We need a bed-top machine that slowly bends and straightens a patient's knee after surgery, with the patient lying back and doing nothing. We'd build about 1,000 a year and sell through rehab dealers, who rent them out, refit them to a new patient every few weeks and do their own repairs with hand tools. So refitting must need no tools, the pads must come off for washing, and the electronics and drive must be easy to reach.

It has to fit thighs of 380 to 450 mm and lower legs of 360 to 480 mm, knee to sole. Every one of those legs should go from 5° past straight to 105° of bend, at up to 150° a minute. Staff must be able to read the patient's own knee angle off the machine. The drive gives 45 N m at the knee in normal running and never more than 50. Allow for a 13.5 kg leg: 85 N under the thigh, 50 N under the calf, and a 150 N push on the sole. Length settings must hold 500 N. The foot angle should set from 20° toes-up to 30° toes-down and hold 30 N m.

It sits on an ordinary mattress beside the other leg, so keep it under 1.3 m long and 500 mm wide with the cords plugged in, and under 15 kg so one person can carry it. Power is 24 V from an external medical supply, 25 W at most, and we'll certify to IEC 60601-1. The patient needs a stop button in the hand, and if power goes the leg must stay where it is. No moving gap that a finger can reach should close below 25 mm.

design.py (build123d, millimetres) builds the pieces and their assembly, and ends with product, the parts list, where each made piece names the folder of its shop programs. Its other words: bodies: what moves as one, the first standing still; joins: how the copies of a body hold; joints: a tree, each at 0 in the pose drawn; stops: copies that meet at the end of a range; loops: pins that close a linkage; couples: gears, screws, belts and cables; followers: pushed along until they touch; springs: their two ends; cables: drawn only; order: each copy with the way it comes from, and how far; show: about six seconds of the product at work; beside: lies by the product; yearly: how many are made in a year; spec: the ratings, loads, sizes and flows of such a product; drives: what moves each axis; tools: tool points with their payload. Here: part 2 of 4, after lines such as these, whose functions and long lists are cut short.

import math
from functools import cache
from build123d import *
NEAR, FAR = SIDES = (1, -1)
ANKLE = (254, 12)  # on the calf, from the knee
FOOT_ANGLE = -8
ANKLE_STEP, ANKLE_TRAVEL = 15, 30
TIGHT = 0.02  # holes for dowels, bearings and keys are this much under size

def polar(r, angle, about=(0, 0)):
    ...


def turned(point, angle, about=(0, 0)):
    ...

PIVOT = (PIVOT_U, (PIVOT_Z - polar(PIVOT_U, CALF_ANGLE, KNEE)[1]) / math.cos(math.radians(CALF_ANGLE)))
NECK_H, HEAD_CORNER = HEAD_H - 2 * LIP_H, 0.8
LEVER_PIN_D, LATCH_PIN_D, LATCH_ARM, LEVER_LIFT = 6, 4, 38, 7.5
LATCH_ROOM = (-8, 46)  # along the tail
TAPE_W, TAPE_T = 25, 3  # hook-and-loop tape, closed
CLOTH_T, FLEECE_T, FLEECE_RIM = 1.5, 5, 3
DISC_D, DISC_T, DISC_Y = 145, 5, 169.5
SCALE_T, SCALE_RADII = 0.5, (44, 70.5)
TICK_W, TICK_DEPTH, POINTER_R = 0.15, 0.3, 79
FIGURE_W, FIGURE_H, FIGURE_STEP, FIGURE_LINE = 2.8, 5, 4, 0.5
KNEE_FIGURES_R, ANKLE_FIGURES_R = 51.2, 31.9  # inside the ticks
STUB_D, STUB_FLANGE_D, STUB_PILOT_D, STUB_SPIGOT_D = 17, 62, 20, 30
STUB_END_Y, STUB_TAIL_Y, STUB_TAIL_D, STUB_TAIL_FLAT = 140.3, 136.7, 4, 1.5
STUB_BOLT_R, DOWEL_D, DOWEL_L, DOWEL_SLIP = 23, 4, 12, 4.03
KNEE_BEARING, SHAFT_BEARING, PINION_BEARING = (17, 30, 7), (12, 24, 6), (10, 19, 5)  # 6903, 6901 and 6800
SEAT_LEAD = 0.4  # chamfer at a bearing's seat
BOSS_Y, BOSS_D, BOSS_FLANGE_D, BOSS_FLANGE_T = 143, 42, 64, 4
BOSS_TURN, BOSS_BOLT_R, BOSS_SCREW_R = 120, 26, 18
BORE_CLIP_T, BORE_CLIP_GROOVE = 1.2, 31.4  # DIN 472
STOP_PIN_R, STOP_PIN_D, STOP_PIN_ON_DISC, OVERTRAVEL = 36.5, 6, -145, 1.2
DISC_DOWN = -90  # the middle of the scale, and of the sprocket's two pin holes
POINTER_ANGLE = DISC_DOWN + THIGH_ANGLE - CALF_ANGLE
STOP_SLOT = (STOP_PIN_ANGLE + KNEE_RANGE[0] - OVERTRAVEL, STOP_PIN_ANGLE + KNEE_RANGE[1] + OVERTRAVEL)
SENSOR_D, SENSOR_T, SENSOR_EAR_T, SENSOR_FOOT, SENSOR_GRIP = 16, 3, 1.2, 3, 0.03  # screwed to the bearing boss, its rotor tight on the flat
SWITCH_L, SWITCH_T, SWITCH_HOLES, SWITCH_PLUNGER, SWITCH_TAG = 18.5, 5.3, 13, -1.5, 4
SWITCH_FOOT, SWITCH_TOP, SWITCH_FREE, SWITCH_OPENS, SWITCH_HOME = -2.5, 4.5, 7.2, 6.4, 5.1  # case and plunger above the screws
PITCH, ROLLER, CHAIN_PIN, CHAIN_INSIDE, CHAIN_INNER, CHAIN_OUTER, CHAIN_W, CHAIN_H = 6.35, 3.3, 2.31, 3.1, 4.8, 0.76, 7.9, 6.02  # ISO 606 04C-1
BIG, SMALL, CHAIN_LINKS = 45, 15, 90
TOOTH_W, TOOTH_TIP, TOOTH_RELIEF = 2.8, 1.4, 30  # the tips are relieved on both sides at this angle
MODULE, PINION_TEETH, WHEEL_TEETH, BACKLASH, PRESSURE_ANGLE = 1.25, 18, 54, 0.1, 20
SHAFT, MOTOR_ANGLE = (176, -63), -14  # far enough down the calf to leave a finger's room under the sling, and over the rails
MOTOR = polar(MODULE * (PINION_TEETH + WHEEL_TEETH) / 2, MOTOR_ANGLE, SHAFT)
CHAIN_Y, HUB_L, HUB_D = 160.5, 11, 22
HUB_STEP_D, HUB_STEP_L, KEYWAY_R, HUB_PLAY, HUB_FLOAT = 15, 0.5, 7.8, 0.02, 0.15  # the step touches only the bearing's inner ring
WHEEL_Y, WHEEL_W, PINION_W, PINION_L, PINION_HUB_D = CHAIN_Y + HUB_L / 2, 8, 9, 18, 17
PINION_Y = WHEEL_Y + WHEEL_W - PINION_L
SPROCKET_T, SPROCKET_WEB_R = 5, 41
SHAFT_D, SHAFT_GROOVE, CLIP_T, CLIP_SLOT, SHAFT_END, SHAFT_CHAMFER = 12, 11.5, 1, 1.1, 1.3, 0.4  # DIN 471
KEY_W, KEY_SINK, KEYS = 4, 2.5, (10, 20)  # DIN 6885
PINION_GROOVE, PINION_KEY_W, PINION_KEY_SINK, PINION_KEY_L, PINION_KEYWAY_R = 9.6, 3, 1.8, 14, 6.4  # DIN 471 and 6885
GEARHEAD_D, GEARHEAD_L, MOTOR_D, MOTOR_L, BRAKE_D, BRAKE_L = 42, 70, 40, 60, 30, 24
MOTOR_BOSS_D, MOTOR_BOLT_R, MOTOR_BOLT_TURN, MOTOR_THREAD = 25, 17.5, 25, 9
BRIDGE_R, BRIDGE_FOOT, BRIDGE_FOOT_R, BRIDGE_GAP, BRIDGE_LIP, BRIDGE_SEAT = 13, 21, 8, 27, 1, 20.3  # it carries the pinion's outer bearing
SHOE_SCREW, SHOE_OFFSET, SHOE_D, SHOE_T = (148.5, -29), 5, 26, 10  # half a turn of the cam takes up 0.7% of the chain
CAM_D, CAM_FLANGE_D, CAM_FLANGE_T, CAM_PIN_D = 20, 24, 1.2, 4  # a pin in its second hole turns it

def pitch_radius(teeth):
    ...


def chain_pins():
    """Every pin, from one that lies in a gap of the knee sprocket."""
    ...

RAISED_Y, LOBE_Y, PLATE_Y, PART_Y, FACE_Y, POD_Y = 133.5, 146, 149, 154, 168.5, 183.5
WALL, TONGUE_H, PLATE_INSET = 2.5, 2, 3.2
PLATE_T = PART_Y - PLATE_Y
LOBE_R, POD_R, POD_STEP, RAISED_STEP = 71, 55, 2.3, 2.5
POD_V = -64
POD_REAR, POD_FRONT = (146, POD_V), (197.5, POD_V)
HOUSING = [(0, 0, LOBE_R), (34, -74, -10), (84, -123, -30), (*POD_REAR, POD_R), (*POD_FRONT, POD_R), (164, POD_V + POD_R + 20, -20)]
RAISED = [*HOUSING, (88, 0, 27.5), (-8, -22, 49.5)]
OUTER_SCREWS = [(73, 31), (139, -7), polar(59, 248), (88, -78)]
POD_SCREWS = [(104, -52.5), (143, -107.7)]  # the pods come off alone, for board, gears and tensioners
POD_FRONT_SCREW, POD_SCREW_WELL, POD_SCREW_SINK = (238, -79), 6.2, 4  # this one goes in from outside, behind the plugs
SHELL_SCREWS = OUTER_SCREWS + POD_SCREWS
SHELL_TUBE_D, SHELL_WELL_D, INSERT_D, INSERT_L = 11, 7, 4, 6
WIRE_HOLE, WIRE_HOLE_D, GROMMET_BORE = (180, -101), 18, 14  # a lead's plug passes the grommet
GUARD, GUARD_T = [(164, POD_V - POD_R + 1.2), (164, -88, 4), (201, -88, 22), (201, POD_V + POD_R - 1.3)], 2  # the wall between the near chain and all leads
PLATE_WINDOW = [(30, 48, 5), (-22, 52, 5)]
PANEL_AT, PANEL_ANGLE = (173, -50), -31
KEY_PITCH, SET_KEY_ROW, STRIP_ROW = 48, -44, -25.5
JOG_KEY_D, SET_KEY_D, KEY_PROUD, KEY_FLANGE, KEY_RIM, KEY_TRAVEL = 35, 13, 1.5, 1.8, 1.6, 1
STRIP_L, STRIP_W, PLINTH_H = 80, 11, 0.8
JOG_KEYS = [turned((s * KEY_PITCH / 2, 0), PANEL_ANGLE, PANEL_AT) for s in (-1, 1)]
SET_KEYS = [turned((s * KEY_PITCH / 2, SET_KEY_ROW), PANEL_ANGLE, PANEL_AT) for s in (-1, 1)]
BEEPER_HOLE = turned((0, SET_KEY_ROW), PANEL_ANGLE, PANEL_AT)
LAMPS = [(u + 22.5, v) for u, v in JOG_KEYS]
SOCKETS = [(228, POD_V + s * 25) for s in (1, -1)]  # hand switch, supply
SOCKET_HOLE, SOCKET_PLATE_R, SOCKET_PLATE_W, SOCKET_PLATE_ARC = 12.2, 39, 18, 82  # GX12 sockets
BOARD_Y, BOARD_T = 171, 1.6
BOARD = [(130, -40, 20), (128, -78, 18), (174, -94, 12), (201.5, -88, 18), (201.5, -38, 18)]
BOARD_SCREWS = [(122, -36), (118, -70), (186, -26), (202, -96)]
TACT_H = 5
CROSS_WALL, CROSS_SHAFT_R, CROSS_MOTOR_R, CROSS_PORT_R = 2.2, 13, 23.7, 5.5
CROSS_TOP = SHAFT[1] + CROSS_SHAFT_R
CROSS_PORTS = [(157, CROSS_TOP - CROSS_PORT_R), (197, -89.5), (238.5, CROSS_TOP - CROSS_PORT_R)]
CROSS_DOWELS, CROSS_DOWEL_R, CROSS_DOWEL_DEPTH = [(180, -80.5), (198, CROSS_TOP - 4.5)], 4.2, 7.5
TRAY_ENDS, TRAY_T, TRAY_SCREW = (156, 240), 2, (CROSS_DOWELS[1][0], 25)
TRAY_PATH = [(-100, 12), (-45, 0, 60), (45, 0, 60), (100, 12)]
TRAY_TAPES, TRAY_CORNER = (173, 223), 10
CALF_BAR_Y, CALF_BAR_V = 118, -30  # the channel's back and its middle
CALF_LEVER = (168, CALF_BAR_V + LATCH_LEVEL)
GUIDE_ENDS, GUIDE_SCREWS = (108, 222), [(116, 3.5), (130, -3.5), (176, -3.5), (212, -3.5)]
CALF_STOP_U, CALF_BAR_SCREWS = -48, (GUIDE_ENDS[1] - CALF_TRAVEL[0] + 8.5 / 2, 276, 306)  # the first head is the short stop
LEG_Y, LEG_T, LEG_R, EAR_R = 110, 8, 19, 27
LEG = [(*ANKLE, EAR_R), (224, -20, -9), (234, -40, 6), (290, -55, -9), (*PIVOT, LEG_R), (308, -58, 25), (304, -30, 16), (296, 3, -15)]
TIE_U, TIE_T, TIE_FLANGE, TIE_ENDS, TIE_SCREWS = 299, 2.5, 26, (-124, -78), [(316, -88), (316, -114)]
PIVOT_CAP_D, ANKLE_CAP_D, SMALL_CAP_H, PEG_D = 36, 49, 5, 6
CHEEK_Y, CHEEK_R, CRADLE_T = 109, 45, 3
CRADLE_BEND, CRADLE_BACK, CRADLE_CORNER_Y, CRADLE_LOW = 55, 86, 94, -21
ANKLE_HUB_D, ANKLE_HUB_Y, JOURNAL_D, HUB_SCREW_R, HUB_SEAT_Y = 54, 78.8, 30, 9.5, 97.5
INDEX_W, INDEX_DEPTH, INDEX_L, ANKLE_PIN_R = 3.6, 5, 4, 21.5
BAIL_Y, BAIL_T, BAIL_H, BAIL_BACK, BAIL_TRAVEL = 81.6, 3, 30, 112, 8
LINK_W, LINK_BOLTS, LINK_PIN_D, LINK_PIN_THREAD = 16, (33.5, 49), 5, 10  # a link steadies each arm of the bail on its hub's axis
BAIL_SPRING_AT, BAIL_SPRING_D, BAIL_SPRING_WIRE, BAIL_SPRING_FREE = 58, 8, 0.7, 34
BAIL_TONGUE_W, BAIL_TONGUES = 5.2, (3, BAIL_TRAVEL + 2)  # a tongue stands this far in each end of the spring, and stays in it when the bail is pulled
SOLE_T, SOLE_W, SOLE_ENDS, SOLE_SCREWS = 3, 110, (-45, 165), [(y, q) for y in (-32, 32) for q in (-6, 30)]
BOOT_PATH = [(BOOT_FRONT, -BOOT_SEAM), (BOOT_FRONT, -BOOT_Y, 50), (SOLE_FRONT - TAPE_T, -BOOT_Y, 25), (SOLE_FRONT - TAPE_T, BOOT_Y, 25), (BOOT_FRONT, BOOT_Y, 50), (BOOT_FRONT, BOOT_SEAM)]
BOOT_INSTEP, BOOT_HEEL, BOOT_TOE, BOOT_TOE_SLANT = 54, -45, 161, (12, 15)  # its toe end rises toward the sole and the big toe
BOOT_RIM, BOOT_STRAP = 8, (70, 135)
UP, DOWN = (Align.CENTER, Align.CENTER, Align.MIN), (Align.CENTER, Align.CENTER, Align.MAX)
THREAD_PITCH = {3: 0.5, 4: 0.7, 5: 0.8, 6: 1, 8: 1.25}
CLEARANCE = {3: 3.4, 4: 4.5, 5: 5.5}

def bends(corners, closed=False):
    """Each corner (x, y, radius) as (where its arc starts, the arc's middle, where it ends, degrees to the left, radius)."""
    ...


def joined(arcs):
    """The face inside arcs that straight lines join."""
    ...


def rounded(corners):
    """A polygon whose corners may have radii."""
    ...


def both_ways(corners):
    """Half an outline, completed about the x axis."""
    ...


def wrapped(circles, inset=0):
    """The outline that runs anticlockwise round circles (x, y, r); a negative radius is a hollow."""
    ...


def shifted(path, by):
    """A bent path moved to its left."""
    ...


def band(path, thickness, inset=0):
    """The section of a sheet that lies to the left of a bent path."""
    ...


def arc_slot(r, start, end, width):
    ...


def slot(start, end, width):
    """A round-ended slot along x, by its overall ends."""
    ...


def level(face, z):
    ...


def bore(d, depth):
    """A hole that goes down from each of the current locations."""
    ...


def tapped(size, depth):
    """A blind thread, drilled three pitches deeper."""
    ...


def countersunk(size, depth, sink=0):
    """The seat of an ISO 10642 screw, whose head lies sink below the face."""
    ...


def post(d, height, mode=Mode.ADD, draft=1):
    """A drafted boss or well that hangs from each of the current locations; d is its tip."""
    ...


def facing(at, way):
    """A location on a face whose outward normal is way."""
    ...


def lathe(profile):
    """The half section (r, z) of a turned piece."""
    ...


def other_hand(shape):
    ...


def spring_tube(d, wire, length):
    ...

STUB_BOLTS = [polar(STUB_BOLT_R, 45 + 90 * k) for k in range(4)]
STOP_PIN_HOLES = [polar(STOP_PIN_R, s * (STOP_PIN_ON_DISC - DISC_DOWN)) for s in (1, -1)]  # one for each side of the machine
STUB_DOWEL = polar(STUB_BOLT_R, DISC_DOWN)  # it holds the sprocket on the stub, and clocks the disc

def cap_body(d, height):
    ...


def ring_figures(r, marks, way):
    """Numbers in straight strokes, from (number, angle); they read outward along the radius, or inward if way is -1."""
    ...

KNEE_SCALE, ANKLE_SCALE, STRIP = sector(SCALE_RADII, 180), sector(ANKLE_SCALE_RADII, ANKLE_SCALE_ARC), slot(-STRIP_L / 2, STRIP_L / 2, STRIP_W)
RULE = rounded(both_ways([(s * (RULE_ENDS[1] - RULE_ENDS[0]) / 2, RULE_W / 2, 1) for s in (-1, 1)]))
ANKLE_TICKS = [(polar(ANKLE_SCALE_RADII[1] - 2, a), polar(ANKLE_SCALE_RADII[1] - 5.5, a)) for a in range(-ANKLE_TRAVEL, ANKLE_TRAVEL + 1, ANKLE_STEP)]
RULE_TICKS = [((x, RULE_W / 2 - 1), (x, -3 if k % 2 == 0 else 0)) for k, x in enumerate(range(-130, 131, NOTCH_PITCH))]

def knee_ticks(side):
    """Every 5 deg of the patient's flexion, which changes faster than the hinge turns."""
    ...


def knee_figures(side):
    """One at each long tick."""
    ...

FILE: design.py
def label(outline, ticks=(), figures=()):
    with BuildPart() as sheet:
        extrude(outline, SCALE_T)
        for a, b, width in [(*tick, TICK_W) for tick in ticks] + [(*line, FIGURE_LINE) for line in figures]:
            with Locations(Location(((a[0] + b[0]) / 2, (a[1] + b[1]) / 2, SCALE_T), math.degrees(math.atan2(b[1] - a[1], b[0] - a[0])))):
                Box(math.dist(a, b), width, TICK_DEPTH, align=DOWN, mode=Mode.SUBTRACT)
    return sheet.part


def make_near_knee_scale():
    return label(KNEE_SCALE, knee_ticks(NEAR), knee_figures(NEAR))


def make_far_knee_scale():
    return label(KNEE_SCALE, knee_ticks(FAR), knee_figures(FAR))


def ankle_scale(side):
    """The foot's angle at each notch, up or down from square."""
    return label(ANKLE_SCALE, ANKLE_TICKS, ring_figures(ANKLE_FIGURES_R, [(abs(FOOT_ANGLE + turn), -side * turn) for turn in INDEX_ANGLES], -side))


def make_near_ankle_scale():
    return ankle_scale(NEAR)


def make_far_ankle_scale():
    return ankle_scale(FAR)


def make_calf_scale():
    return label(RULE, RULE_TICKS)


def make_panel_strip():
    return label(STRIP)


def socket_plate_outline():
    """About the centre of the pod's nose."""
    with BuildSketch() as outline:
        add(arc_slot(SOCKET_PLATE_R, -SOCKET_PLATE_ARC / 2, SOCKET_PLATE_ARC / 2, SOCKET_PLATE_W))
        for d, places in ((SOCKET_HOLE, SOCKETS), (POD_SCREW_WELL, [POD_FRONT_SCREW])):
            with Locations(*[(u - POD_FRONT[0], v - POD_V) for u, v in places]):
                Circle(d / 2, mode=Mode.SUBTRACT)
    return outline.sketch


def make_socket_plate():
    return label(socket_plate_outline())


SPROCKET_Y = CHAIN_Y - TOOTH_W / 2
BEARING_YS = (BOSS_Y, BOSS_Y + KNEE_BEARING[2] + BORE_CLIP_T)
STUB_SHOULDER_Y = BEARING_YS[1] + KNEE_BEARING[2]
STUB_GROOVE = 16.2  # DIN 471
STUB_SEAT_D = STUB_D + TIGHT / 2  # k6, ground
STUB_PROFILE = [(r, y - DISC_Y) for r, y in [
    (0, STUB_TAIL_Y), (STUB_TAIL_D / 2 - 0.4, STUB_TAIL_Y), (STUB_TAIL_D / 2, STUB_TAIL_Y + 0.4), (STUB_TAIL_D / 2, STUB_END_Y), (STUB_SEAT_D / 2 - 0.5, STUB_END_Y), (STUB_SEAT_D / 2, STUB_END_Y + 0.5),
    (STUB_SEAT_D / 2, STUB_SHOULDER_Y), (10.2, STUB_SHOULDER_Y), (10.2, SPROCKET_Y), (STUB_SPIGOT_D / 2 - 0.5, SPROCKET_Y), (STUB_SPIGOT_D / 2 - 0.01, SPROCKET_Y + 0.5),
    (STUB_SPIGOT_D / 2 - 0.01, SPROCKET_Y + SPROCKET_T), (STUB_FLANGE_D / 2, SPROCKET_Y + SPROCKET_T), (STUB_FLANGE_D / 2, DISC_Y), (STUB_PILOT_D / 2 - 0.02, DISC_Y),
    (STUB_PILOT_D / 2 - 0.02, DISC_Y + DISC_T - 1), (STUB_PILOT_D / 2 - 0.5, DISC_Y + DISC_T - 0.5), (0, DISC_Y + DISC_T - 0.5)]]


def groove(shaft_d, groove_d, z, width):
    """A circlip groove, upward from z."""
    extrude(Face(Wire.make_circle(shaft_d / 2), [Wire.make_circle(groove_d / 2)]).moved(Pos(0, 0, z)), width, dir=(0, 0, 1), mode=Mode.SUBTRACT)


def make_knee_stub():
    with BuildPart() as stub:
        revolve(lathe(STUB_PROFILE), Axis.Z)
        groove(STUB_D + 1, STUB_GROOVE, BOSS_Y - CLIP_SLOT - DISC_Y, CLIP_SLOT)
        with Locations(*STUB_BOLTS):
            bore(CLEARANCE[5], DISC_Y - SPROCKET_Y)
        with Locations(STUB_DOWEL):
            bore(DOWEL_D - TIGHT, DISC_Y - SPROCKET_Y)
        with Locations((0, STUB_TAIL_FLAT, STUB_END_Y - DISC_Y)):  # the flat that turns the sensor
            Box(STUB_TAIL_D, STUB_TAIL_D, STUB_TAIL_D, align=(Align.CENTER, Align.MIN, Align.MAX), mode=Mode.SUBTRACT)
    return stub.part


@cache
def sprocket_outline(teeth):
    """ISO 606 teeth, with a gap on the x axis."""
    seat, flank, r = 0.505 * ROLLER + 0.03, 0.12 * ROLLER * (teeth + 2), pitch_radius(teeth)
    span, tip_r = 70 - 45 / teeth, r + TOOTH_TIP
    foot = polar(seat, 180 - span, (r, 0))
    centre = polar(seat + flank, 180 - span, (r, 0))
    far = math.hypot(*centre)
    tip = polar(tip_r, math.degrees(math.atan2(centre[1], centre[0]) - math.acos((far**2 + tip_r**2 - flank**2) / (2 * far * tip_r))))
    middle = polar(flank, math.degrees(math.atan2((foot[1] + tip[1]) / 2 - centre[1], (foot[0] + tip[0]) / 2 - centre[0])), centre)
    below = lambda p: (p[0], -p[1])
    gap = [(below(tip), below(middle), below(foot)), (below(foot), (r - seat, 0), foot), (foot, middle, tip)]
    return joined([[Vector(*turned(p, 360 * k / teeth)) for p in arc] for k in range(teeth) for arc in gap])


SPROCKET_DOWEL = turned(STUB_DOWEL, -DISC_DOWN)
TOOTH_CHAMFER = TOOTH_TIP * math.tan(math.radians(TOOTH_RELIEF))


def tooth_ring(teeth):
    """The teeth from z = 0, relieved from the pitch circle to their tips."""
    r = pitch_radius(teeth)
    with BuildPart() as part:
        extrude(sprocket_outline(teeth), TOOTH_W)
        flank = [(r, 0), (r + 1.5 * TOOTH_TIP, 1.5 * TOOTH_CHAMFER), (r + 1.5 * TOOTH_TIP, TOOTH_W - 1.5 * TOOTH_CHAMFER), (r, TOOTH_W)]
        revolve(lathe([(0, 0), *flank, (0, TOOTH_W)]), Axis.Z, mode=Mode.INTERSECT)
    return part.part


def make_knee_sprocket():
    with BuildPart() as sprocket:
        add(tooth_ring(BIG))
        Cylinder(SPROCKET_WEB_R, SPROCKET_T, align=UP)
        with Locations((0, 0, SPROCKET_T)):
            bore(STUB_SPIGOT_D, SPROCKET_T)
            with Locations(*STUB_BOLTS):
                bore(5, SPROCKET_T)
            with Locations(*STOP_PIN_HOLES):
                bore(STOP_PIN_D - TIGHT, SPROCKET_T)
            with Locations(SPROCKET_DOWEL):
                bore(DOWEL_D - TIGHT, SPROCKET_T)
    return sprocket.part


BOSS_BOLTS = [polar(BOSS_BOLT_R, 60 + 120 * k) for k in range(3)]
BOSS_L = PART_Y - BOSS_Y
BOSS_GROOVE_Z = BOSS_Y + KNEE_BEARING[2] - 0.05 - PART_Y
BOSS_OUTSIDE = [(BOSS_D / 2 - 0.5, -BOSS_L), (BOSS_D / 2 - 0.015, 0.5 - BOSS_L), (BOSS_D / 2 - 0.015, 0), (BOSS_FLANGE_D / 2, 0), (BOSS_FLANGE_D / 2, BOSS_FLANGE_T)]
BOSS_SEAT_R = (KNEE_BEARING[1] + TIGHT) / 2  # H7: the outer rings slide in, and only the inner ones are pressed
BOSS_INSIDE = [(BOSS_SEAT_R + SEAT_LEAD, BOSS_FLANGE_T), (BOSS_SEAT_R, BOSS_FLANGE_T - SEAT_LEAD), (BOSS_SEAT_R, SEAT_LEAD - BOSS_L), (BOSS_SEAT_R + SEAT_LEAD, -BOSS_L)]
SENSOR_SCREWS = [(s * BOSS_SCREW_R, 0) for s in (-1, 1)]
BOSS_THREADS, BOSS_THREAD = [(BOSS_SCREW_R, 0), *[turned(at, -BOSS_TURN) for at in SENSOR_SCREWS]], 6.5


def make_bearing_boss():
    with BuildPart() as boss:
        revolve(lathe([*BOSS_OUTSIDE, *BOSS_INSIDE]), Axis.Z)
        groove(BORE_CLIP_GROOVE, KNEE_BEARING[0], BOSS_GROOVE_Z, BORE_CLIP_T + 0.1)
        with Locations(*[(*at, BOSS_FLANGE_T) for at in BOSS_BOLTS]):
            countersunk(4, BOSS_FLANGE_T)
        with Locations(*[facing((*at, -BOSS_L), (0, 0, -1)) for at in BOSS_THREADS]):
            tapped(3, BOSS_THREAD)
    return boss.part


# ---------------------------------------------------------------- calf frame and drive
def switch_place(end, way):
    """Where a limit switch lies and how it is turned: the pin opens it at the knee's limit, and meets the slot's end before the plunger is home."""
    limit = end - way * OVERTRAVEL
    turn = limit + 90 + 90 * way
    return turned((-SWITCH_PLUNGER, -SWITCH_OPENS - STOP_PIN_D / 2), turn, polar(STOP_PIN_R, limit)), turn


SWITCHES = [switch_place(STOP_SLOT[0], -1), switch_place(STOP_SLOT[1], 1)]
SWITCH_SCREWS = [polar(s * SWITCH_HOLES / 2, turn, at) for at, turn in SWITCHES for s in (-1, 1)]
BOSS_SCREWS = [turned(at, BOSS_TURN) for at in BOSS_BOLTS]
MOTOR_SCREWS = [polar(MOTOR_BOLT_R, MOTOR_BOLT_TURN + 90 * k, MOTOR) for k in range(4)]
GUIDE_HOLES = [(u, CALF_BAR_V + v) for u, v in GUIDE_SCREWS]
BRIDGE_FEET = [(0, s * BRIDGE_FOOT) for s in (-1, 1)]
BRIDGE_SCREWS = [turned(at, MOTOR_ANGLE, MOTOR) for at in BRIDGE_FEET]
PLATE_REAMED = {LEVER_PIN_D - TIGHT: [CALF_LEVER], DOWEL_SLIP: CROSS_DOWELS}
PLATE_FACE = {NEAR: PLATE_T, FAR: 0}  # the outboard one


def plate_seats(side):
    return [((0, 0), BOSS_D), (SHAFT, SHAFT_BEARING[1] - TIGHT), *[(MOTOR, MOTOR_BOSS_D + 0.05)] * (side == FAR)]


def plate_sunk(side):
    """By size; no head stands under a chain."""
    return {5: CROSS_PORTS + GUIDE_HOLES, **({4: MOTOR_SCREWS} if side == FAR else {})}


def plate_threads(side):
    return {3: [POD_FRONT_SCREW] + SWITCH_SCREWS * (side == NEAR), 4: BOSS_SCREWS, 5: [SHOE_SCREW] + BRIDGE_SCREWS * (side == FAR)}


def side_plate_blank(side):
    with BuildSketch() as blank:
        add(wrapped(HOUSING, PLATE_INSET))
        add(arc_slot(STOP_PIN_R, STOP_SLOT[0] + 0.5, STOP_SLOT[1] - 0.5, STOP_PIN_D + 0.64), mode=Mode.SUBTRACT)
        add(wrapped(PLATE_WINDOW), mode=Mode.SUBTRACT)
        if side == NEAR:
            with Locations(WIRE_HOLE, MOTOR):
                Circle(WIRE_HOLE_D / 2, mode=Mode.SUBTRACT)
    return blank.sketch


def side_plate(side):
    outboard = lambda places: Locations(*[facing((*at, PLATE_FACE[side]), (0, 0, side)) for at in places])
    with BuildPart() as plate:
        extrude(side_plate_blank(side), PLATE_T)
        for at, d in plate_seats(side):
            with outboard([at]):
                bore(d, PLATE_T)
                Cone(d / 2, d / 2 + SEAT_LEAD, SEAT_LEAD, align=DOWN, mode=Mode.SUBTRACT)
        for d, places in [(CLEARANCE[3], SHELL_SCREWS), *plate_threads(side).items(), *PLATE_REAMED.items()]:
            with outboard(places):
                bore(d, PLATE_T)
        for size, places in plate_sunk(side).items():
            with outboard(places):
                countersunk(size, PLATE_T)
    return plate.part


def make_near_side_plate():
    return side_plate(NEAR)


def make_far_side_plate():
    return side_plate(FAR)


CROSS_HULL = [(*CROSS_PORTS[0], CROSS_PORT_R), (*CROSS_DOWELS[0], CROSS_DOWEL_R), (*CROSS_PORTS[1], CROSS_PORT_R), (*MOTOR, CROSS_MOTOR_R), (*CROSS_PORTS[2], CROSS_PORT_R)]
CROSS_THREAD, TRAY_THREAD = 16, 9
CROSS_CELLS = [[(*MOTOR, CROSS_MOTOR_R - CROSS_WALL), (206, -55.2, 3), (TRAY_SCREW[0], -60, -4), (191.5, -67, 2), (187, -79, 2.5), (*CROSS_PORTS[1], -5)],
               [(187.5, -53.7, 1.5), (191, -60, 1.8), (192, -53.7, 1.5)]]


@cache
def cross_section():
    with BuildSketch() as section:
        add(wrapped(CROSS_HULL))
        add([wrapped(cell) for cell in CROSS_CELLS], mode=Mode.SUBTRACT)
        with Locations(SHAFT):
            Circle(SHAFT_BEARING[1] / 2 - 1.5, mode=Mode.SUBTRACT)  # its rim backs the outer rings
        with Locations(*CROSS_PORTS):
            Circle((5 - THREAD_PITCH[5]) / 2, mode=Mode.SUBTRACT)
    return section.sketch


def make_cross_housing():
    with BuildPart() as housing:
        extrude(cross_section(), PLATE_Y, both=True)
        with Locations(*[facing((*at, s * PLATE_Y), (0, 0, s)) for at in CROSS_PORTS for s in (1, -1)]):
            bore(5, CROSS_THREAD)
        with Locations(*[facing((*at, s * PLATE_Y), (0, 0, s)) for at in CROSS_DOWELS for s in (1, -1)]):
            bore(DOWEL_D - TIGHT, CROSS_DOWEL_DEPTH + 1.5)
        with Locations(*[facing((TRAY_SCREW[0], CROSS_TOP, s * TRAY_SCREW[1]), (0, 1, 0)) for s in (1, -1)]):
            tapped(4, TRAY_THREAD)
    return housing.part


HUB_Y = CHAIN_Y - HUB_L / 2
SHAFT_CLIPS = (HUB_Y + HUB_L + HUB_FLOAT, -HUB_Y - 2 * HUB_L - HUB_FLOAT)  # near, far
SHAFT_ENDS = (SHAFT_CLIPS[0] + CLIP_SLOT + SHAFT_END, SHAFT_CLIPS[1] - CLIP_SLOT - SHAFT_END)
SHAFT_KEYS = [(CHAIN_Y, KEYS[0]), (-HUB_Y - HUB_L, KEYS[1])]  # middle, length


def key_seat(z, length, floor=SHAFT_D / 2 - KEY_SINK, width=KEY_W):
    return Plane((floor, 0, z), x_dir=(0, 0, 1), z_dir=(1, 0, 0)) * slot(-length / 2, length / 2, width - TIGHT)


def keyway(*seat):
    extrude(key_seat(*seat), KEY_W, mode=Mode.SUBTRACT)


def make_cross_shaft():
    with BuildPart() as shaft:
        with Locations((0, 0, SHAFT_ENDS[1])):
            Cylinder(SHAFT_D / 2, SHAFT_ENDS[0] - SHAFT_ENDS[1], align=UP)
        chamfer(shaft.edges().filter_by(GeomType.CIRCLE), SHAFT_CHAMFER)
        for z in (SHAFT_CLIPS[0], SHAFT_CLIPS[1] - CLIP_SLOT):
            groove(SHAFT_D + 1, SHAFT_GROOVE, z, CLIP_SLOT)
        for z, length in SHAFT_KEYS:
            keyway(z, length)
    return shaft.part


BRIDGE_ROOF = WHEEL_Y + WHEEL_W + 0.5 - PART_Y
BRIDGE_H = BRIDGE_ROOF + BRIDGE_LIP + PINION_BEARING[2]
BRIDGE = [(*BRIDGE_FEET[0], BRIDGE_FOOT_R), (0, 0, BRIDGE_R), (*BRIDGE_FEET[1], BRIDGE_FOOT_R), (0, 0, BRIDGE_R)]


def make_pinion_bridge():
    seat_d = PINION_BEARING[1] - TIGHT
    with BuildPart() as bridge:
        extrude(wrapped(BRIDGE), BRIDGE_H)
        Box(3 * BRIDGE_R, BRIDGE_GAP, BRIDGE_ROOF, align=UP, mode=Mode.SUBTRACT)
        with Locations((0, 0, BRIDGE_H)):
            bore(seat_d, PINION_BEARING[2])
            Cone(seat_d / 2, seat_d / 2 + SEAT_LEAD, SEAT_LEAD, align=DOWN, mode=Mode.SUBTRACT)
            bore(PINION_BEARING[1] - 2 * BRIDGE_LIP, BRIDGE_H)
            with Locations(*BRIDGE_FEET):
                bore(10, BRIDGE_H - BRIDGE_SEAT)
                bore(CLEARANCE[5], BRIDGE_H)
    return bridge.part


CAM_H = SHOE_T + 0.1 + CAM_FLANGE_T
CAM_PROFILE = [(0, 0), (CAM_D / 2 - 0.5, 0), (CAM_D / 2 - 0.1, 0.4), (CAM_D / 2 - 0.1, CAM_H - CAM_FLANGE_T), (CAM_FLANGE_D / 2, CAM_H - CAM_FLANGE_T), (CAM_FLANGE_D / 2, CAM_H), (0, CAM_H)]
CAM_HOLES = [((-SHOE_OFFSET, 0), CLEARANCE[5]), ((SHOE_OFFSET, 0), CAM_PIN_D)]


def make_chain_cam():
    with BuildPart() as cam:
        revolve(lathe(CAM_PROFILE), Axis.Z)
        for at, d in CAM_HOLES:
            with Locations((*at, CAM_H)):
                bore(d, CAM_H)
    return cam.part


def make_chain_shoe():
    with BuildPart() as shoe:
        Cylinder(SHOE_D / 2, SHOE_T, align=UP)
        Cylinder(CAM_D / 2, SHOE_T, align=UP, mode=Mode.SUBTRACT)
    return shoe.part


def make_calf_tray():
    with BuildPart() as tray:
        extrude(level(band(TRAY_PATH, TRAY_T), TRAY_ENDS[0]), TRAY_ENDS[1] - TRAY_ENDS[0])
        fillet([edge for edge in tray.edges() if edge.length < 2 * TRAY_T], TRAY_CORNER)
        with Locations(*[facing((s * TRAY_SCREW[1], TRAY_T, TRAY_SCREW[0]), (0, 1, 0)) for s in (1, -1)]):
            bore(CLEARANCE[4], TRAY_T)
    return tray.part


CALF_FLEECE_PATH = shifted(TRAY_PATH, TRAY_T + TAPE_T)


def make_calf_fleece():
    with BuildPart() as fleece:
        extrude(level(band(CALF_FLEECE_PATH, FLEECE_T), TRAY_ENDS[0] - FLEECE_T), TRAY_ENDS[1] - TRAY_ENDS[0] + 2 * FLEECE_T)
    return fleece.part


# ---------------------------------------------------------------- shells, from their parting plane
FACE_Z, POD_Z, LOBE_Z, RAISED_Z = FACE_Y - PART_Y, POD_Y - FACE_Y, PART_Y - LOBE_Y, PART_Y - RAISED_Y
POD = [(*POD_REAR, POD_R), (*POD_FRONT, POD_R)]
BOSS_SCREW = polar(BOSS_SCREW_R, BOSS_TURN)


def tier(circles, inset, low, high, draft, edge):
    """One drafted step of a shell, with a rounded top edge."""
    with BuildPart() as step:
        extrude(level(wrapped(circles, inset), low), high - low, taper=draft)
        fillet(step.edges().group_by(Axis.Z)[-1], edge)
    return step.part


POD_MOUTH, POD_INSIDE = 3.8, 5  # inside the pod's outline


def insert_posts(places, roof, foot):
    """Posts from the roof down to the side plate, each for a heat-set insert."""
    with Locations(*[(*at, roof) for at in places]):
        post(7.4, roof - foot, draft=0.6)
    with Locations(*[facing((*at, foot), (0, 0, -1)) for at in places]):
        bore(INSERT_D, INSERT_L)
        post(3.3 - 0.02 * (roof - foot), roof - foot, Mode.SUBTRACT, 0.6)


GUARD_TOP = BOARD_Y - 0.8 - PART_Y


def guard(reach, inset, low, high):
    """The wall round the chain, up or down from the shell's roof; between low and high it ends inset from the outline."""
    with BuildPart() as wall:
        extrude(level(band(GUARD, GUARD_T), FACE_Z - WALL), reach, taper=0.6)
        with BuildSketch(Plane.XY.offset(low)):
            add(wrapped(POD))
            add(wrapped(POD, inset), mode=Mode.SUBTRACT)
        extrude(amount=high - low, mode=Mode.SUBTRACT)
    return wall.part


@cache
def outer_body(guarded):
    with BuildPart() as body:
        add(tier(HOUSING, 0, 0, FACE_Z, 1, 1.5))
        extrude(level(rounded([turned(p, POINTER_ANGLE) for p in ((POINTER_R - 3, 0), (POINTER_R + 3, -2.5), (POINTER_R + 3, 2.5))]), FACE_Z), 0.6, taper=5)
        extrude(level(wrapped(POD, POD_MOUTH), FACE_Z), -WALL, mode=Mode.SUBTRACT)
        if guarded:
            add(guard(GUARD_TOP - FACE_Z + WALL, POD_INSIDE + 1, FACE_Z - WALL, GUARD_TOP))
    return body.part


def outer_shell(guarded):
    rebate = TONGUE_H + 0.2
    with BuildPart() as shell:
        add(outer_body(guarded))
        add(tier(HOUSING, WALL, 0, FACE_Z - WALL, 1, 0.8), mode=Mode.SUBTRACT)
        extrude(wrapped(HOUSING, WALL / 2), rebate, taper=1, mode=Mode.SUBTRACT)
        with Locations((0, 0, FACE_Z)):
            bore(STUB_FLANGE_D + 2, WALL)
        insert_posts(OUTER_SCREWS, FACE_Z - WALL, 0)
        if guarded:
            add(guard(0.2 - FACE_Z + WALL, PLATE_INSET, 0, rebate))
    return shell.part


def make_near_outer_shell():
    return outer_shell(True)


def make_far_outer_shell():
    return other_hand(outer_shell(False))


@cache
def pod_body(panel):
    with BuildPart() as body:
        add(tier(POD, POD_STEP, 0, POD_Z, 3, 4))
        with Locations((*POD_FRONT_SCREW, POD_Z)):
            post(POD_SCREW_WELL - 0.1, POD_SCREW_SINK, Mode.SUBTRACT, 0.7)
        if panel:
            plinth = [(*turned((s * (STRIP_L - STRIP_W) / 2, STRIP_ROW), PANEL_ANGLE, PANEL_AT), STRIP_W / 2 + 1) for s in (-1, 1)]
            extrude(level(wrapped(plinth), POD_Z), PLINTH_H, taper=10)
    return body.part


def pod_shell(panel):
    """From the outer shell's face."""
    roof, floor = POD_Z - WALL, POD_Z - POD_SCREW_SINK
    with BuildPart() as room:
        add(tier(POD, POD_INSIDE, -TONGUE_H, roof, 2, 1.5))
        with Locations((*POD_FRONT_SCREW, roof)):
            post(POD_SCREW_WELL + 3, POD_SCREW_SINK, Mode.SUBTRACT)
    with BuildPart() as shell:
        add(pod_body(panel))
        extrude(wrapped(POD, POD_MOUTH + 0.15), -TONGUE_H)
        add(room.part, mode=Mode.SUBTRACT)
        insert_posts(POD_SCREWS, roof, -FACE_Z)
        with Locations((*POD_FRONT_SCREW, floor)):
            post(7.2, floor + FACE_Z, draft=0.6)
        with Locations(facing((*POD_FRONT_SCREW, -FACE_Z), (0, 0, -1))):
            post(CLEARANCE[3] - 0.1, floor + FACE_Z, Mode.SUBTRACT, 0.6)
        if panel:
            for d, places in ((JOG_KEY_D + 0.5, JOG_KEYS), (SET_KEY_D + 0.5, SET_KEYS), (3.2, LAMPS), (2, [BEEPER_HOLE]), (SOCKET_HOLE, SOCKETS)):
                with Locations(*[(*at, POD_Z) for at in places]):
                    bore(d, WALL)
            seat = BOARD_Y + BOARD_T - FACE_Y
            with Locations(*[(*at, roof) for at in BOARD_SCREWS]):
                post(6, roof - seat)
            with Locations(*[facing((*at, seat), (0, 0, -1)) for at in BOARD_SCREWS]):
                post(2.2, roof + 0.4 - seat, Mode.SUBTRACT, 0.6)
    return shell.part


def make_panel_shell():
    return pod_shell(True)


def make_far_pod_shell():
    return other_hand(pod_shell(False))


SHELL_WELLS = [(at, LOBE_Z, PLATE_T) for at in SHELL_SCREWS[1:]] + [(BOSS_SCREW, BOSS_L + WALL, BOSS_L)]  # place, floor, foot


@cache
def inner_body():
    pivot, half = CALF_LEVER[0], NECK_H / 2 + 0.4
    with BuildPart() as body:
        add(tier(HOUSING, 0, 0, LOBE_Z, 1, 1.5))
        add(tier(RAISED, RAISED_STEP, LOBE_Z, RAISED_Z, 2, 2.5))
        extrude(level(rounded([(pivot - 10, CALF_BAR_V), (pivot + LATCH_ROOM[1], CALF_BAR_V), (pivot + LATCH_ROOM[1], 20), (pivot - 10, 20)]), LOBE_Z), RAISED_Z, taper=-3, mode=Mode.SUBTRACT)  # for the lever
        for at, floor, _ in SHELL_WELLS:
            with Locations((*at, RAISED_Z)):
                post(SHELL_WELL_D, RAISED_Z - floor, Mode.SUBTRACT)
        with BuildSketch(Plane.XY.offset(RAISED_Z - WALL - 1)):
            add(wrapped(CROSS_HULL, -0.4))
            add(rounded([(u + s * 0.4, CALF_BAR_V + v) for u, s, v in ((GUIDE_ENDS[0], -1, -half), (GUIDE_ENDS[1], 1, -half), (GUIDE_ENDS[1], 1, half), (GUIDE_ENDS[0], -1, half))]))
        extrude(amount=WALL + 1, mode=Mode.SUBTRACT)
    return body.part


@cache
def make_far_inner_shell():
    roof = RAISED_Z - WALL
    with BuildPart() as room:
        add(tier(HOUSING, WALL, 0, LOBE_Z - WALL, 1, 0.5))
        add(tier(RAISED, RAISED_STEP + WALL - 0.1, LOBE_Z - WALL, roof, 2, 0.8))
        for at, _, foot in SHELL_WELLS:
            with Locations((*at, roof)):
                post(SHELL_TUBE_D, roof - foot, Mode.SUBTRACT)
        with Locations((POD_SCREWS[1][0], POD_SCREWS[1][1] - SHELL_TUBE_D / 2, roof)):  # joins the lowest tube to the wall
            post(SHELL_WELL_D, roof - PLATE_T, Mode.SUBTRACT)
        with Locations((*SHELL_SCREWS[0], LOBE_Z)):
            post(7, LOBE_Z - PLATE_T, Mode.SUBTRACT)
    with BuildPart() as shell:
        add(inner_body())
        add(room.part, mode=Mode.SUBTRACT)
        with BuildSketch():
            add(wrapped(HOUSING, WALL / 2 + 0.15))
            add(wrapped(HOUSING, WALL), mode=Mode.SUBTRACT)
        extrude(amount=-TONGUE_H)
        with Locations(*[(*at, RAISED_Z) for at in [*SHELL_SCREWS, BOSS_SCREW]]):
            bore(CLEARANCE[3], RAISED_Z)
    return shell.part


def make_near_inner_shell():
    return other_hand(make_far_inner_shell())


KEY_Y = POD_Y - WALL - KEY_FLANGE
KEY_H = POD_Y + KEY_PROUD - KEY_Y


def key_body(d):
    with BuildPart() as body:
        Cone(d / 2 + KEY_RIM, d / 2 + KEY_RIM - 0.1, KEY_FLANGE, align=UP)
        Cone(d / 2 + 0.05, d / 2 - 0.1, KEY_H, align=UP)
        fillet(body.edges().group_by(Axis.Z)[-1], 1.2)
    return body.part


def key(d):
    with BuildPart() as cap:
        add(key_body(d))
        Cone(d / 2 - 1.7, d / 2 - 1.9, KEY_H - 2, align=UP, mode=Mode.SUBTRACT)
        with Locations((0, 0, KEY_H - 2)):
            post(3, KEY_Y + KEY_H - 2 - BOARD_Y - BOARD_T - TACT_H)  # stands on the switch
    return cap.part


def make_jog_key():
    return key(JOG_KEY_D)


def make_set_key():
    return key(SET_KEY_D)


def make_control_board():
    with BuildPart() as board:
        extrude(wrapped(BOARD), BOARD_T)
        with Locations(*[(*at, BOARD_T) for at in BOARD_SCREWS]):
            bore(3.2, BOARD_T)
    return board.part


# ---------------------------------------------------------------- legs and ankle
HUB_SCREWS = [(0, s * HUB_SCREW_R) for s in (1, -1)]
ANKLE_PIN = polar(ANKLE_PIN_R, 180 + FOOT_ANGLE, ANKLE)
LEG_THREADS = {4: TIE_SCREWS, 5: [(u, CALF_BAR_V) for u in CALF_BAR_SCREWS] + [turned(at, FOOT_ANGLE, ANKLE) for at in HUB_SCREWS], 6: [PIVOT]}
LEG_REAMED = {PEG_D: [ANKLE], 4 - TIGHT: [ANKLE_PIN]}
ANKLE_MARK = [turned(at, 180 + FOOT_ANGLE, ANKLE) for at in ((EAR_R - 1.5, 0), (EAR_R + 1, -1.7), (EAR_R + 1, 1.7))]  # a nick that points to the ankle scale


def make_leg_plate():
    with BuildPart() as leg:
        extrude(wrapped(LEG), LEG_T)
        extrude(rounded(ANKLE_MARK), LEG_T, mode=Mode.SUBTRACT)
        for d, places in [*LEG_THREADS.items(), *LEG_REAMED.items()]:
            with Locations(*[(*at, LEG_T) for at in places]):
                bore(d, LEG_T)
    return leg.part


TIE_PATH = [(TIE_FLANGE, LEG_Y), (0, LEG_Y, 2 * TIE_T), (0, -LEG_Y, 2 * TIE_T), (TIE_FLANGE, -LEG_Y)]


def make_leg_tie():
    low, high = TIE_ENDS
    with BuildPart() as tie:
        extrude(level(band(TIE_PATH, TIE_T), low), high - low)
        extrude(Plane.YZ * rounded([(-100, low), (100, low), (55, low + 24, 30), (-55, low + 24, 30)]), TIE_T + 1, both=True, mode=Mode.SUBTRACT)
        with Locations(*[facing((u - TIE_U, LEG_Y, v), (0, 1, 0)) for u, v in TIE_SCREWS]):
            bore(CLEARANCE[4], 2 * LEG_Y)
    return tie.part


def small_cap(d, peg):
    """peg: its diameter and length; without one, a ring that fits over the pivot screw's tip."""
    with BuildPart() as cap:
        add(cap_body(d, SMALL_CAP_H))
        Cone(d / 2 - 2.6, d / 2 - 3.2, SMALL_CAP_H - 1.7, align=UP, mode=Mode.SUBTRACT)
        with Locations((0, 0, SMALL_CAP_H - 1.7)):
            post(9, SMALL_CAP_H - 1.7)
            if peg:
                Cylinder(peg[0] / 2, SMALL_CAP_H - 1.7 + peg[1], align=DOWN)
                post(3, SMALL_CAP_H - 1.7 + peg[1], Mode.SUBTRACT, -0.6)
            else:
                bore(6.2, SMALL_CAP_H)
    return cap.part


def make_pivot_cap():
    return small_cap(PIVOT_CAP_D, None)


def make_ankle_cap():
    return small_cap(ANKLE_CAP_D, (PEG_D - 0.1, 3))


HUB_H, HUB_SHOULDER = LEG_Y - ANKLE_HUB_Y, LEG_Y - CHEEK_Y + CRADLE_T + 0.3
HUB_PROFILE = [(0, 0), (JOURNAL_D / 2 - 0.6, 0), (JOURNAL_D / 2 - 0.1, 0.5), (JOURNAL_D / 2 - 0.1, HUB_SHOULDER), (ANKLE_HUB_D / 2, HUB_SHOULDER), (ANKLE_HUB_D / 2, HUB_H - 0.3), (ANKLE_HUB_D / 2 - 0.3, HUB_H), (0, HUB_H)]
INDEX_ANGLES = range(-ANKLE_TRAVEL, ANKLE_TRAVEL + 1, ANKLE_STEP)


def index_notch(angle):
    return wrapped([(*polar(r, angle), INDEX_W / 2) for r in (ANKLE_HUB_D / 2 - INDEX_DEPTH + INDEX_W / 2, ANKLE_HUB_D / 2 + 3)])

def make_ankle_hub():
    with BuildPart() as hub:
        revolve(lathe(HUB_PROFILE), Axis.Z)
        for angle in INDEX_ANGLES:
            extrude(level(index_notch(angle), HUB_H), -INDEX_L, mode=Mode.SUBTRACT)
        with Locations(*[(*at, HUB_H) for at in HUB_SCREWS]):
            bore(CLEARANCE[5], HUB_H)
            bore(10, HUB_SEAT_Y - ANKLE_HUB_Y)
        with Locations((0, 0, HUB_H)):
            tapped(4, LINK_PIN_THREAD)
    return hub.part


# ---------------------------------------------------------------- foot: x toward the sole, y across the bed, z toward the toes
CRADLE_PATH = both_ways([(-CHEEK_R, -CHEEK_Y), (CRADLE_BEND, -CHEEK_Y, 2 * CRADLE_T), (CRADLE_BACK, -CRADLE_CORNER_Y, 2 * CRADLE_T)])
BAIL_TIP = ANKLE_HUB_D / 2 - INDEX_DEPTH + 0.5
BAIL_PATH = both_ways([(BAIL_TIP, -BAIL_Y), (BAIL_BACK, -BAIL_Y, 2.5 * BAIL_T)])  # S700MC needs 1.5 thicknesses inside the bend
BAIL_MID = BAIL_Y - BAIL_T / 2
BAIL_SPRING_L = CRADLE_BACK - CRADLE_T - BAIL_SPRING_AT


def make_foot_cradle():
    side = wrapped([(0, 0, CHEEK_R), (46, CRADLE_LOW - 10, -10), (CRADLE_BACK + 10, CRADLE_LOW + 1, 1), (CRADLE_BACK + 10, CHEEK_R - 1, 1)])
    with BuildPart() as cradle:
        extrude(band(CRADLE_PATH, CRADLE_T), CHEEK_R + 1, both=True)
        extrude(Plane.XZ * side, CHEEK_Y + 1, both=True, mode=Mode.INTERSECT)
        with BuildSketch(Plane.XZ):
            Circle(JOURNAL_D / 2 + 0.05)
            add(arc_slot(ANKLE_PIN_R, 180.5 - ANKLE_TRAVEL, 179.5 + ANKLE_TRAVEL, 4.4))
        extrude(amount=CHEEK_Y, both=True, mode=Mode.SUBTRACT)
        with BuildSketch(Plane.YZ.offset(CRADLE_BACK)):
            with Locations((BAIL_MID, 0), (-BAIL_MID, 0)):
                Rectangle(BAIL_T + 0.7, BAIL_H + 0.7)
            with Locations(*SOLE_SCREWS):
                Circle(5.4 / 2)  # self-clinching nut M4
        extrude(amount=-CRADLE_T, mode=Mode.SUBTRACT)
    return cradle.part


def make_bail():
    tooth, nose, tongue = INDEX_W / 2 - 0.15, ANKLE_HUB_D / 2 + 0.4, BAIL_TONGUE_W / 2
    window = both_ways([(BAIL_SPRING_AT + BAIL_TONGUES[0], tongue, 1), (BAIL_SPRING_AT, tongue), (BAIL_SPRING_AT, tongue + BAIL_T),
                        (CRADLE_BACK + 1, tongue + BAIL_T, 1), (CRADLE_BACK + 1, tongue, 1), (BAIL_SPRING_AT + BAIL_SPRING_L - BAIL_TONGUES[1], tongue, 1)])
    side = both_ways([(BAIL_TIP, tooth, tooth), (nose, tooth), (nose, 7, 2), (BAIL_SPRING_AT - 4, BAIL_H / 2, 10), (BAIL_BACK + 1, BAIL_H / 2)])
    with BuildPart() as bail:
        extrude(band(BAIL_PATH, BAIL_T), BAIL_H, both=True)
        extrude(Plane.XZ * rounded(side), BAIL_Y + 1, both=True, mode=Mode.INTERSECT)
        with BuildSketch(Plane.XZ):
            with Locations(*[(x, 0) for x in LINK_BOLTS]):
                Circle(CLEARANCE[5] / 2)
            add(rounded(window))  # the spring is captive on its two tongues
        extrude(amount=BAIL_Y, both=True, mode=Mode.SUBTRACT)
    return bail.part


def make_bail_link():
    with BuildPart() as link:
        with BuildSketch():
            add(wrapped([(-BAIL_TRAVEL, 0, LINK_W / 2), (LINK_BOLTS[1], 0, LINK_W / 2)]))
            with Locations((-BAIL_TRAVEL / 2, 0)):
                SlotOverall(BAIL_TRAVEL + LINK_PIN_D, LINK_PIN_D + 0.3, mode=Mode.SUBTRACT)  # its ends are the bail's stops
            with Locations(*[(x, 0) for x in LINK_BOLTS]):
                Circle(CLEARANCE[5] / 2, mode=Mode.SUBTRACT)
        extrude(amount=BAIL_T)
    return link.part


def make_bail_spring():
    return spring_tube(BAIL_SPRING_D, BAIL_SPRING_WIRE, BAIL_SPRING_L)


def make_foot_plate():
    (heel, toe), half = SOLE_ENDS, SOLE_W / 2
    with BuildPart() as plate:
        extrude(rounded([(-half, heel, 30), (half, heel, 30), (half, toe, 30), (-half, toe, 30)]), SOLE_T)
        with Locations(*[(*at, SOLE_T) for at in SOLE_SCREWS]):
            bore(CLEARANCE[4], SOLE_T)
    return plate.part


def boot_edges(share):
    """Lower and upper edge of the boot at that share of the way round it."""
    forward, across = polar(1, 360 * share)
    return BOOT_HEEL + (BOOT_INSTEP - BOOT_HEEL) * ((1 + forward) / 2) ** 1.5, BOOT_TOE - BOOT_TOE_SLANT[0] * forward - BOOT_TOE_SLANT[1] * across


def boot_stations(inward):
    """For each flat and each bend of the boot: places on it, the way inward there, and their share of the way round."""
    arcs, runs = bends(BOOT_PATH), []
    for arc, following in zip(arcs, arcs[1:]):
        if arc[3]:
            runs.append(Edge.make_three_point_arc(*arc[:3]))
        runs.append(Edge.make_line(arc[2], following[0]))
    whole, done, stations = sum(run.length for run in runs), 0, []
    for run in runs:
        lefts = [(k / 8, (run % (k / 8)).rotate(Axis.Z, 90)) for k in range(9)]
        stations.append([((run @ t) + left * inward, left, min((done + t * run.length) / whole, 1)) for t, left in lefts])
        done += run.length
    return stations


def boot_layer(inward, thickness, rim):
    with BuildPart() as layer:
        for run in boot_stations(inward):
            sections = []
            for at, left, share in run:
                low, high = boot_edges(share)
                sections.append(Face(Wire.make_polygon([at + left * t + Vector(0, 0, z) for t, z in ((0, low), (thickness, low), (thickness, high + rim), (0, high + rim))])))
            loft(sections)
    return layer.part


def make_boot():
    return boot_layer(0, CLOTH_T, 0)


def make_boot_lining():
    return boot_layer(CLOTH_T, FLEECE_T, BOOT_RIM)


# ---------------------------------------------------------------- bought parts
def hexagon_socket(across, top, depth):
    extrude(level(rounded([polar(across / math.sqrt(3), 60 * k) for k in range(6)]), top), -depth, mode=Mode.SUBTRACT)


def shank(d, length):
    return [(d / 2, 0.12 * d - length), (0.38 * d, -length), (0, -length)]


SOCKET_KEY = {3: 2, 4: 2.5, 5: 3, 6: 4}


def button_screw(d, length):
    with BuildPart() as screw:
        revolve(lathe([(0, 0.55 * d), (0.62 * d, 0.55 * d, 0.45 * d), (0.95 * d, 0.09 * d), (0.95 * d, 0), (d / 2, 0), *shank(d, length)]), Axis.Z)
        hexagon_socket(SOCKET_KEY[d], 0.55 * d, 0.4 * d)
    return screw.part


def sunk_screw(d, length):
    with BuildPart() as screw:
        revolve(lathe([(0, 0), (1.12 * d, 0), (d / 2, -0.62 * d), *shank(d, length)]), Axis.Z)
        hexagon_socket(SOCKET_KEY[d], 0, 0.44 * d)
    return screw.part


def cap_screw(d, length):
    with BuildPart() as screw:
        revolve(lathe([(0, d), (0.77 * d, d), (0.85 * d, 0.9 * d), (0.85 * d, 0), (d / 2, 0), *shank(d, length)]), Axis.Z)
        hexagon_socket(0.8 * d, d, 0.55 * d)
    return screw.part


def pan_screw(d, length, head, height, tip=None):
    with BuildPart() as screw:
        revolve(lathe([(0, height), (head / 2, height, 0.55 * height), (head / 2, 0), (d / 2, 0), *(tip or shank(d, length))]), Axis.Z)
        with Locations((0, 0, height)), PolarLocations(0, 2, angular_range=180):
            Box(0.5 * head, 0.12 * head, 0.6 * height, align=DOWN, mode=Mode.SUBTRACT)
    return screw.part


def shoulder_screw(d, length, thread, reach, head, height):
    with BuildPart() as screw:
        revolve(lathe([(0, length + height), (0.46 * head, length + height), (head / 2, length + height - 0.04 * head), (head / 2, length), (d / 2 - 0.02, length), (d / 2 - 0.02, 0),
                       (thread / 2, 0), *shank(thread, reach)]), Axis.Z)
        hexagon_socket(d / 2, length + height, 0.6 * height)
    return screw.part


def turned_part(*profile):
    with BuildPart() as part:
        revolve(lathe(profile), Axis.Z)
    return part.part


def ring(inside, outside, low, high):
    return turned_part((inside / 2, low), (outside / 2, low), (outside / 2, high), (inside / 2, high))


def dowel(d, length):
    return turned_part((0, 0), (0.4 * d, 0), (d / 2, 0.1 * d), (d / 2, length - 0.1 * d), (0.4 * d, length), (0, length))


def flanged_bush(inside, outside, length, flange):
    return turned_part((inside / 2, 1), (flange / 2, 1), (flange / 2, 0), (outside / 2, 0), (outside / 2, 1.6 - length), (outside / 2 - 0.4, 1 - length), (inside / 2, 1 - length))


def bearing_rings(inside, outside, width):
    parting = inside + 0.32 * (outside - inside)
    return ring(inside, parting, 0, width), ring(parting + 0.1, outside, 0, width)


def nut(d, across, height):
    with BuildPart() as part:
        with BuildSketch():
            RegularPolygon(across / 2, 6, major_radius=False)
            Circle(d / 2, mode=Mode.SUBTRACT)
        extrude(amount=height)
    return part.part


def circlip(inside, outside, thickness):
    with BuildPart() as clip:
        add(ring(inside, outside, 0, thickness))
        Box(outside, 0.2 * inside, 3 * thickness, align=(Align.MIN, Align.CENTER, Align.CENTER), mode=Mode.SUBTRACT)
    return clip.part


def spring_pin(d, length):
    with BuildPart() as pin:
        add(ring(d - 1.6, d, -length / 2, length / 2))
        Box(d, 0.6, length, align=(Align.MIN, Align.CENTER, Align.CENTER), mode=Mode.SUBTRACT)
    return pin.part


def parallel_key(length, width=KEY_W):
    with BuildPart() as part:
        with BuildSketch():
            SlotOverall(length, width)
        extrude(amount=width)
    return part.part


def roller_chain():
    pins = chain_pins()
    pairs = list(zip(pins, pins[1:] + pins[:1]))
    with BuildPart() as chain:
        for these, low, thick in ((pairs[::2], CHAIN_INSIDE / 2, (CHAIN_INNER - CHAIN_INSIDE) / 2), (pairs[1::2], CHAIN_INNER / 2 + 0.05, CHAIN_OUTER)):
            plates = [wrapped([(*a, CHAIN_H / 2), (*b, CHAIN_H / 2)]) for a, b in these]
            extrude([level(plate, z) for plate in plates for z in (low, -low - thick)], thick)
        with Locations(*pins):
            Cylinder(ROLLER / 2, CHAIN_INSIDE)
            Cylinder(CHAIN_PIN / 2, CHAIN_W)
    return chain.part


def keyed_bore(d, reach, width, length):
    Cylinder((d + HUB_PLAY) / 2, length, align=UP, mode=Mode.SUBTRACT)
    Box(reach, width + HUB_PLAY, length, align=(Align.MIN, Align.CENTER, Align.MIN), mode=Mode.SUBTRACT)


def small_sprocket():
    with BuildPart() as sprocket:
        with Locations((0, 0, (HUB_L - TOOTH_W) / 2)):
            add(tooth_ring(SMALL))
        with Locations((0, 0, HUB_L / 2)):
            Cylinder(HUB_D / 2, HUB_L - 2 * HUB_STEP_L)
            Cylinder(HUB_STEP_D / 2, HUB_L)
        keyed_bore(SHAFT_D, KEYWAY_R, KEY_W, HUB_L)
    return sprocket.part


def gear_outline(teeth):
    """Involute teeth, with one on the x axis."""
    pitch_r = MODULE * teeth / 2
    base, root, tip = pitch_r * math.cos(math.radians(PRESSURE_ANGLE)), pitch_r - 1.25 * MODULE, pitch_r + MODULE
    unwound = lambda r: math.degrees(math.tan(math.acos(base / r)) - math.acos(base / r))
    half = lambda r: 90 / teeth - math.degrees(BACKLASH / 4 / pitch_r) + unwound(pitch_r) - unwound(max(r, base))
    flank = [(max(root, base), pitch_r, tip), *[(root, root, root)] * (root < base)]
    tooth = [[(r, -half(r)) for r in radii] for radii in reversed(flank)] + [[(r, half(r)) for r in reversed(radii)] for radii in flank]
    return joined([[Vector(*polar(r, angle + 360 * k / teeth)) for r, angle in arc] for k in range(teeth) for arc in tooth])


def gear_wheel():
    with BuildPart() as wheel:
        extrude(gear_outline(WHEEL_TEETH), WHEEL_W)
        Cylinder(HUB_D / 2, HUB_L, align=UP)
        keyed_bore(SHAFT_D, KEYWAY_R, KEY_W, HUB_L)
    return wheel.part


def pinion():
    with BuildPart() as gear:
        extrude(level(gear_outline(PINION_TEETH), PINION_L - PINION_W), PINION_W)
        Cylinder(PINION_HUB_D / 2, PINION_L - PINION_W, align=UP)
        keyed_bore(PINION_BEARING[0], PINION_KEYWAY_R, PINION_KEY_W, PINION_L)
    return gear.part


def gearhead():
    with BuildPart() as head:
        Cylinder(GEARHEAD_D / 2, GEARHEAD_L, align=DOWN)
        chamfer(head.edges().filter_by(GeomType.CIRCLE), 0.5)
        Cylinder(MOTOR_BOSS_D / 2, 3, align=UP)
        with PolarLocations(MOTOR_BOLT_R, len(MOTOR_SCREWS)):
            bore(4, MOTOR_THREAD)
        Cylinder(SHAFT_D / 2 + 0.1, 20, mode=Mode.SUBTRACT)
    return head.part


MOTOR_BACK = GEARHEAD_L + MOTOR_L
PINION_KEY_Y, PINION_KEY_FLOOR = PINION_Y + PINION_L / 2, PINION_BEARING[0] / 2 - PINION_KEY_SINK


def motor_can():
    with BuildPart() as can:
        with Locations((0, 0, -GEARHEAD_L)):
            Cylinder(MOTOR_D / 2, MOTOR_L, align=DOWN)
        with Locations(*[(s * 17.5, 0, -MOTOR_BACK) for s in (1, -1)]):
            Box(0.6, 2.8, 5, align=DOWN)  # terminals
    return can.part


def motor_brake():
    return turned_part((0, -MOTOR_BACK), (BRAKE_D / 2, -MOTOR_BACK), (BRAKE_D / 2, -MOTOR_BACK - BRAKE_L, 1.5), (0, -MOTOR_BACK - BRAKE_L))


def motor_shaft():
    r, shoulder, end = PINION_BEARING[0] / 2, PINION_Y - PLATE_Y, PLATE_T + BRIDGE_H - 0.2
    with BuildPart() as shaft:
        revolve(lathe([(0, -10), (SHAFT_D / 2, -10), (SHAFT_D / 2, shoulder), (r, shoulder), (r, end - SHAFT_CHAMFER), (r - SHAFT_CHAMFER, end), (0, end)]), Axis.Z)
        groove(SHAFT_D, PINION_GROOVE, shoulder + PINION_L, CLIP_SLOT)
        keyway(PINION_KEY_Y - PLATE_Y, PINION_KEY_L, PINION_KEY_FLOOR, PINION_KEY_W)
    return shaft.part


def sensor_case():
    with BuildPart() as case:
        Cylinder(SENSOR_D / 2, SENSOR_T, align=UP)
        with BuildSketch(Plane.XY.offset(SENSOR_T)):
            SlotCenterToCenter(2 * BOSS_SCREW_R, 6.5)
        extrude(amount=-SENSOR_EAR_T)
        with Locations(*[(*at, SENSOR_T + SENSOR_FOOT) for at in SENSOR_SCREWS]):
            Cylinder(2.7, SENSOR_FOOT, align=DOWN)
            bore(3.2, SENSOR_FOOT + SENSOR_EAR_T)
        with Locations(*[(x, -SENSOR_D / 2, SENSOR_T / 2) for x in (-3, 0, 3)]):
            Box(0.8, 4, 0.4)  # terminals
        Cylinder(3.55, 3 * SENSOR_T, mode=Mode.SUBTRACT)
    return case.part


def sensor_rotor():
    with BuildPart() as rotor:
        Cylinder(3.5, SENSOR_T, align=UP)
        with BuildSketch():
            Circle((STUB_TAIL_D - SENSOR_GRIP) / 2)
            with Locations((0, STUB_TAIL_FLAT - SENSOR_GRIP / 2)):
                Rectangle(STUB_TAIL_D, STUB_TAIL_D, align=(Align.CENTER, Align.MIN), mode=Mode.SUBTRACT)
        extrude(amount=SENSOR_T, mode=Mode.SUBTRACT)
    return rotor.part


def limit_switch():
    with BuildPart() as case:
        with Locations((0, (SWITCH_TOP + SWITCH_FOOT) / 2)):
            Box(SWITCH_L, SWITCH_TOP - SWITCH_FOOT, SWITCH_T, align=UP)
        with Locations(*[(s * SWITCH_TAG, SWITCH_FOOT - 1.5, SWITCH_T / 2) for s in (-1, 1)]):
            Box(0.5, 3, 1.6)  # terminals
        with Locations(*[(s * SWITCH_HOLES / 2, 0, SWITCH_T) for s in (-1, 1)]):
            bore(3.3, SWITCH_T)
        with Locations((SWITCH_PLUNGER, SWITCH_TOP, SWITCH_T / 2)):
            Box(1.9, 6, 2.5, mode=Mode.SUBTRACT)
    return case.part


def limit_plunger():
    with BuildPart() as plunger:
        with Locations((SWITCH_PLUNGER, SWITCH_FREE, SWITCH_T / 2)):
            Box(1.8, 3.5, 2.4, align=(Align.CENTER, Align.MAX, Align.CENTER))
    return plunger.part


def grommet():
    inside, hole, flange = GROMMET_BORE / 2, WIRE_HOLE_D / 2, WIRE_HOLE_D / 2 + 1
    return turned_part((inside, -1.5), (flange, -1.5), (flange, 0), (hole, 0), (hole, PLATE_T), (flange, PLATE_T), (flange, PLATE_T + 1.5), (inside, PLATE_T + 1.5))


def lock_nut(d, across, height, collar):
    with BuildPart() as part:
        add(nut(d, across, height))
        add(ring(d, across - 1, height, collar))
    return part.part


def tact_switch():
    with BuildPart() as case:
        Box(6, 6, 3.5, align=UP)
        with Locations(*[(x, y) for x in (-3.6, 3.6) for y in (-2.25, 2.25)]):
            Box(1.8, 0.7, 0.3, align=UP)
        with Locations((0, 0, 3.5)):
            bore(3.6, 0.8 + KEY_TRAVEL)
    return case.part
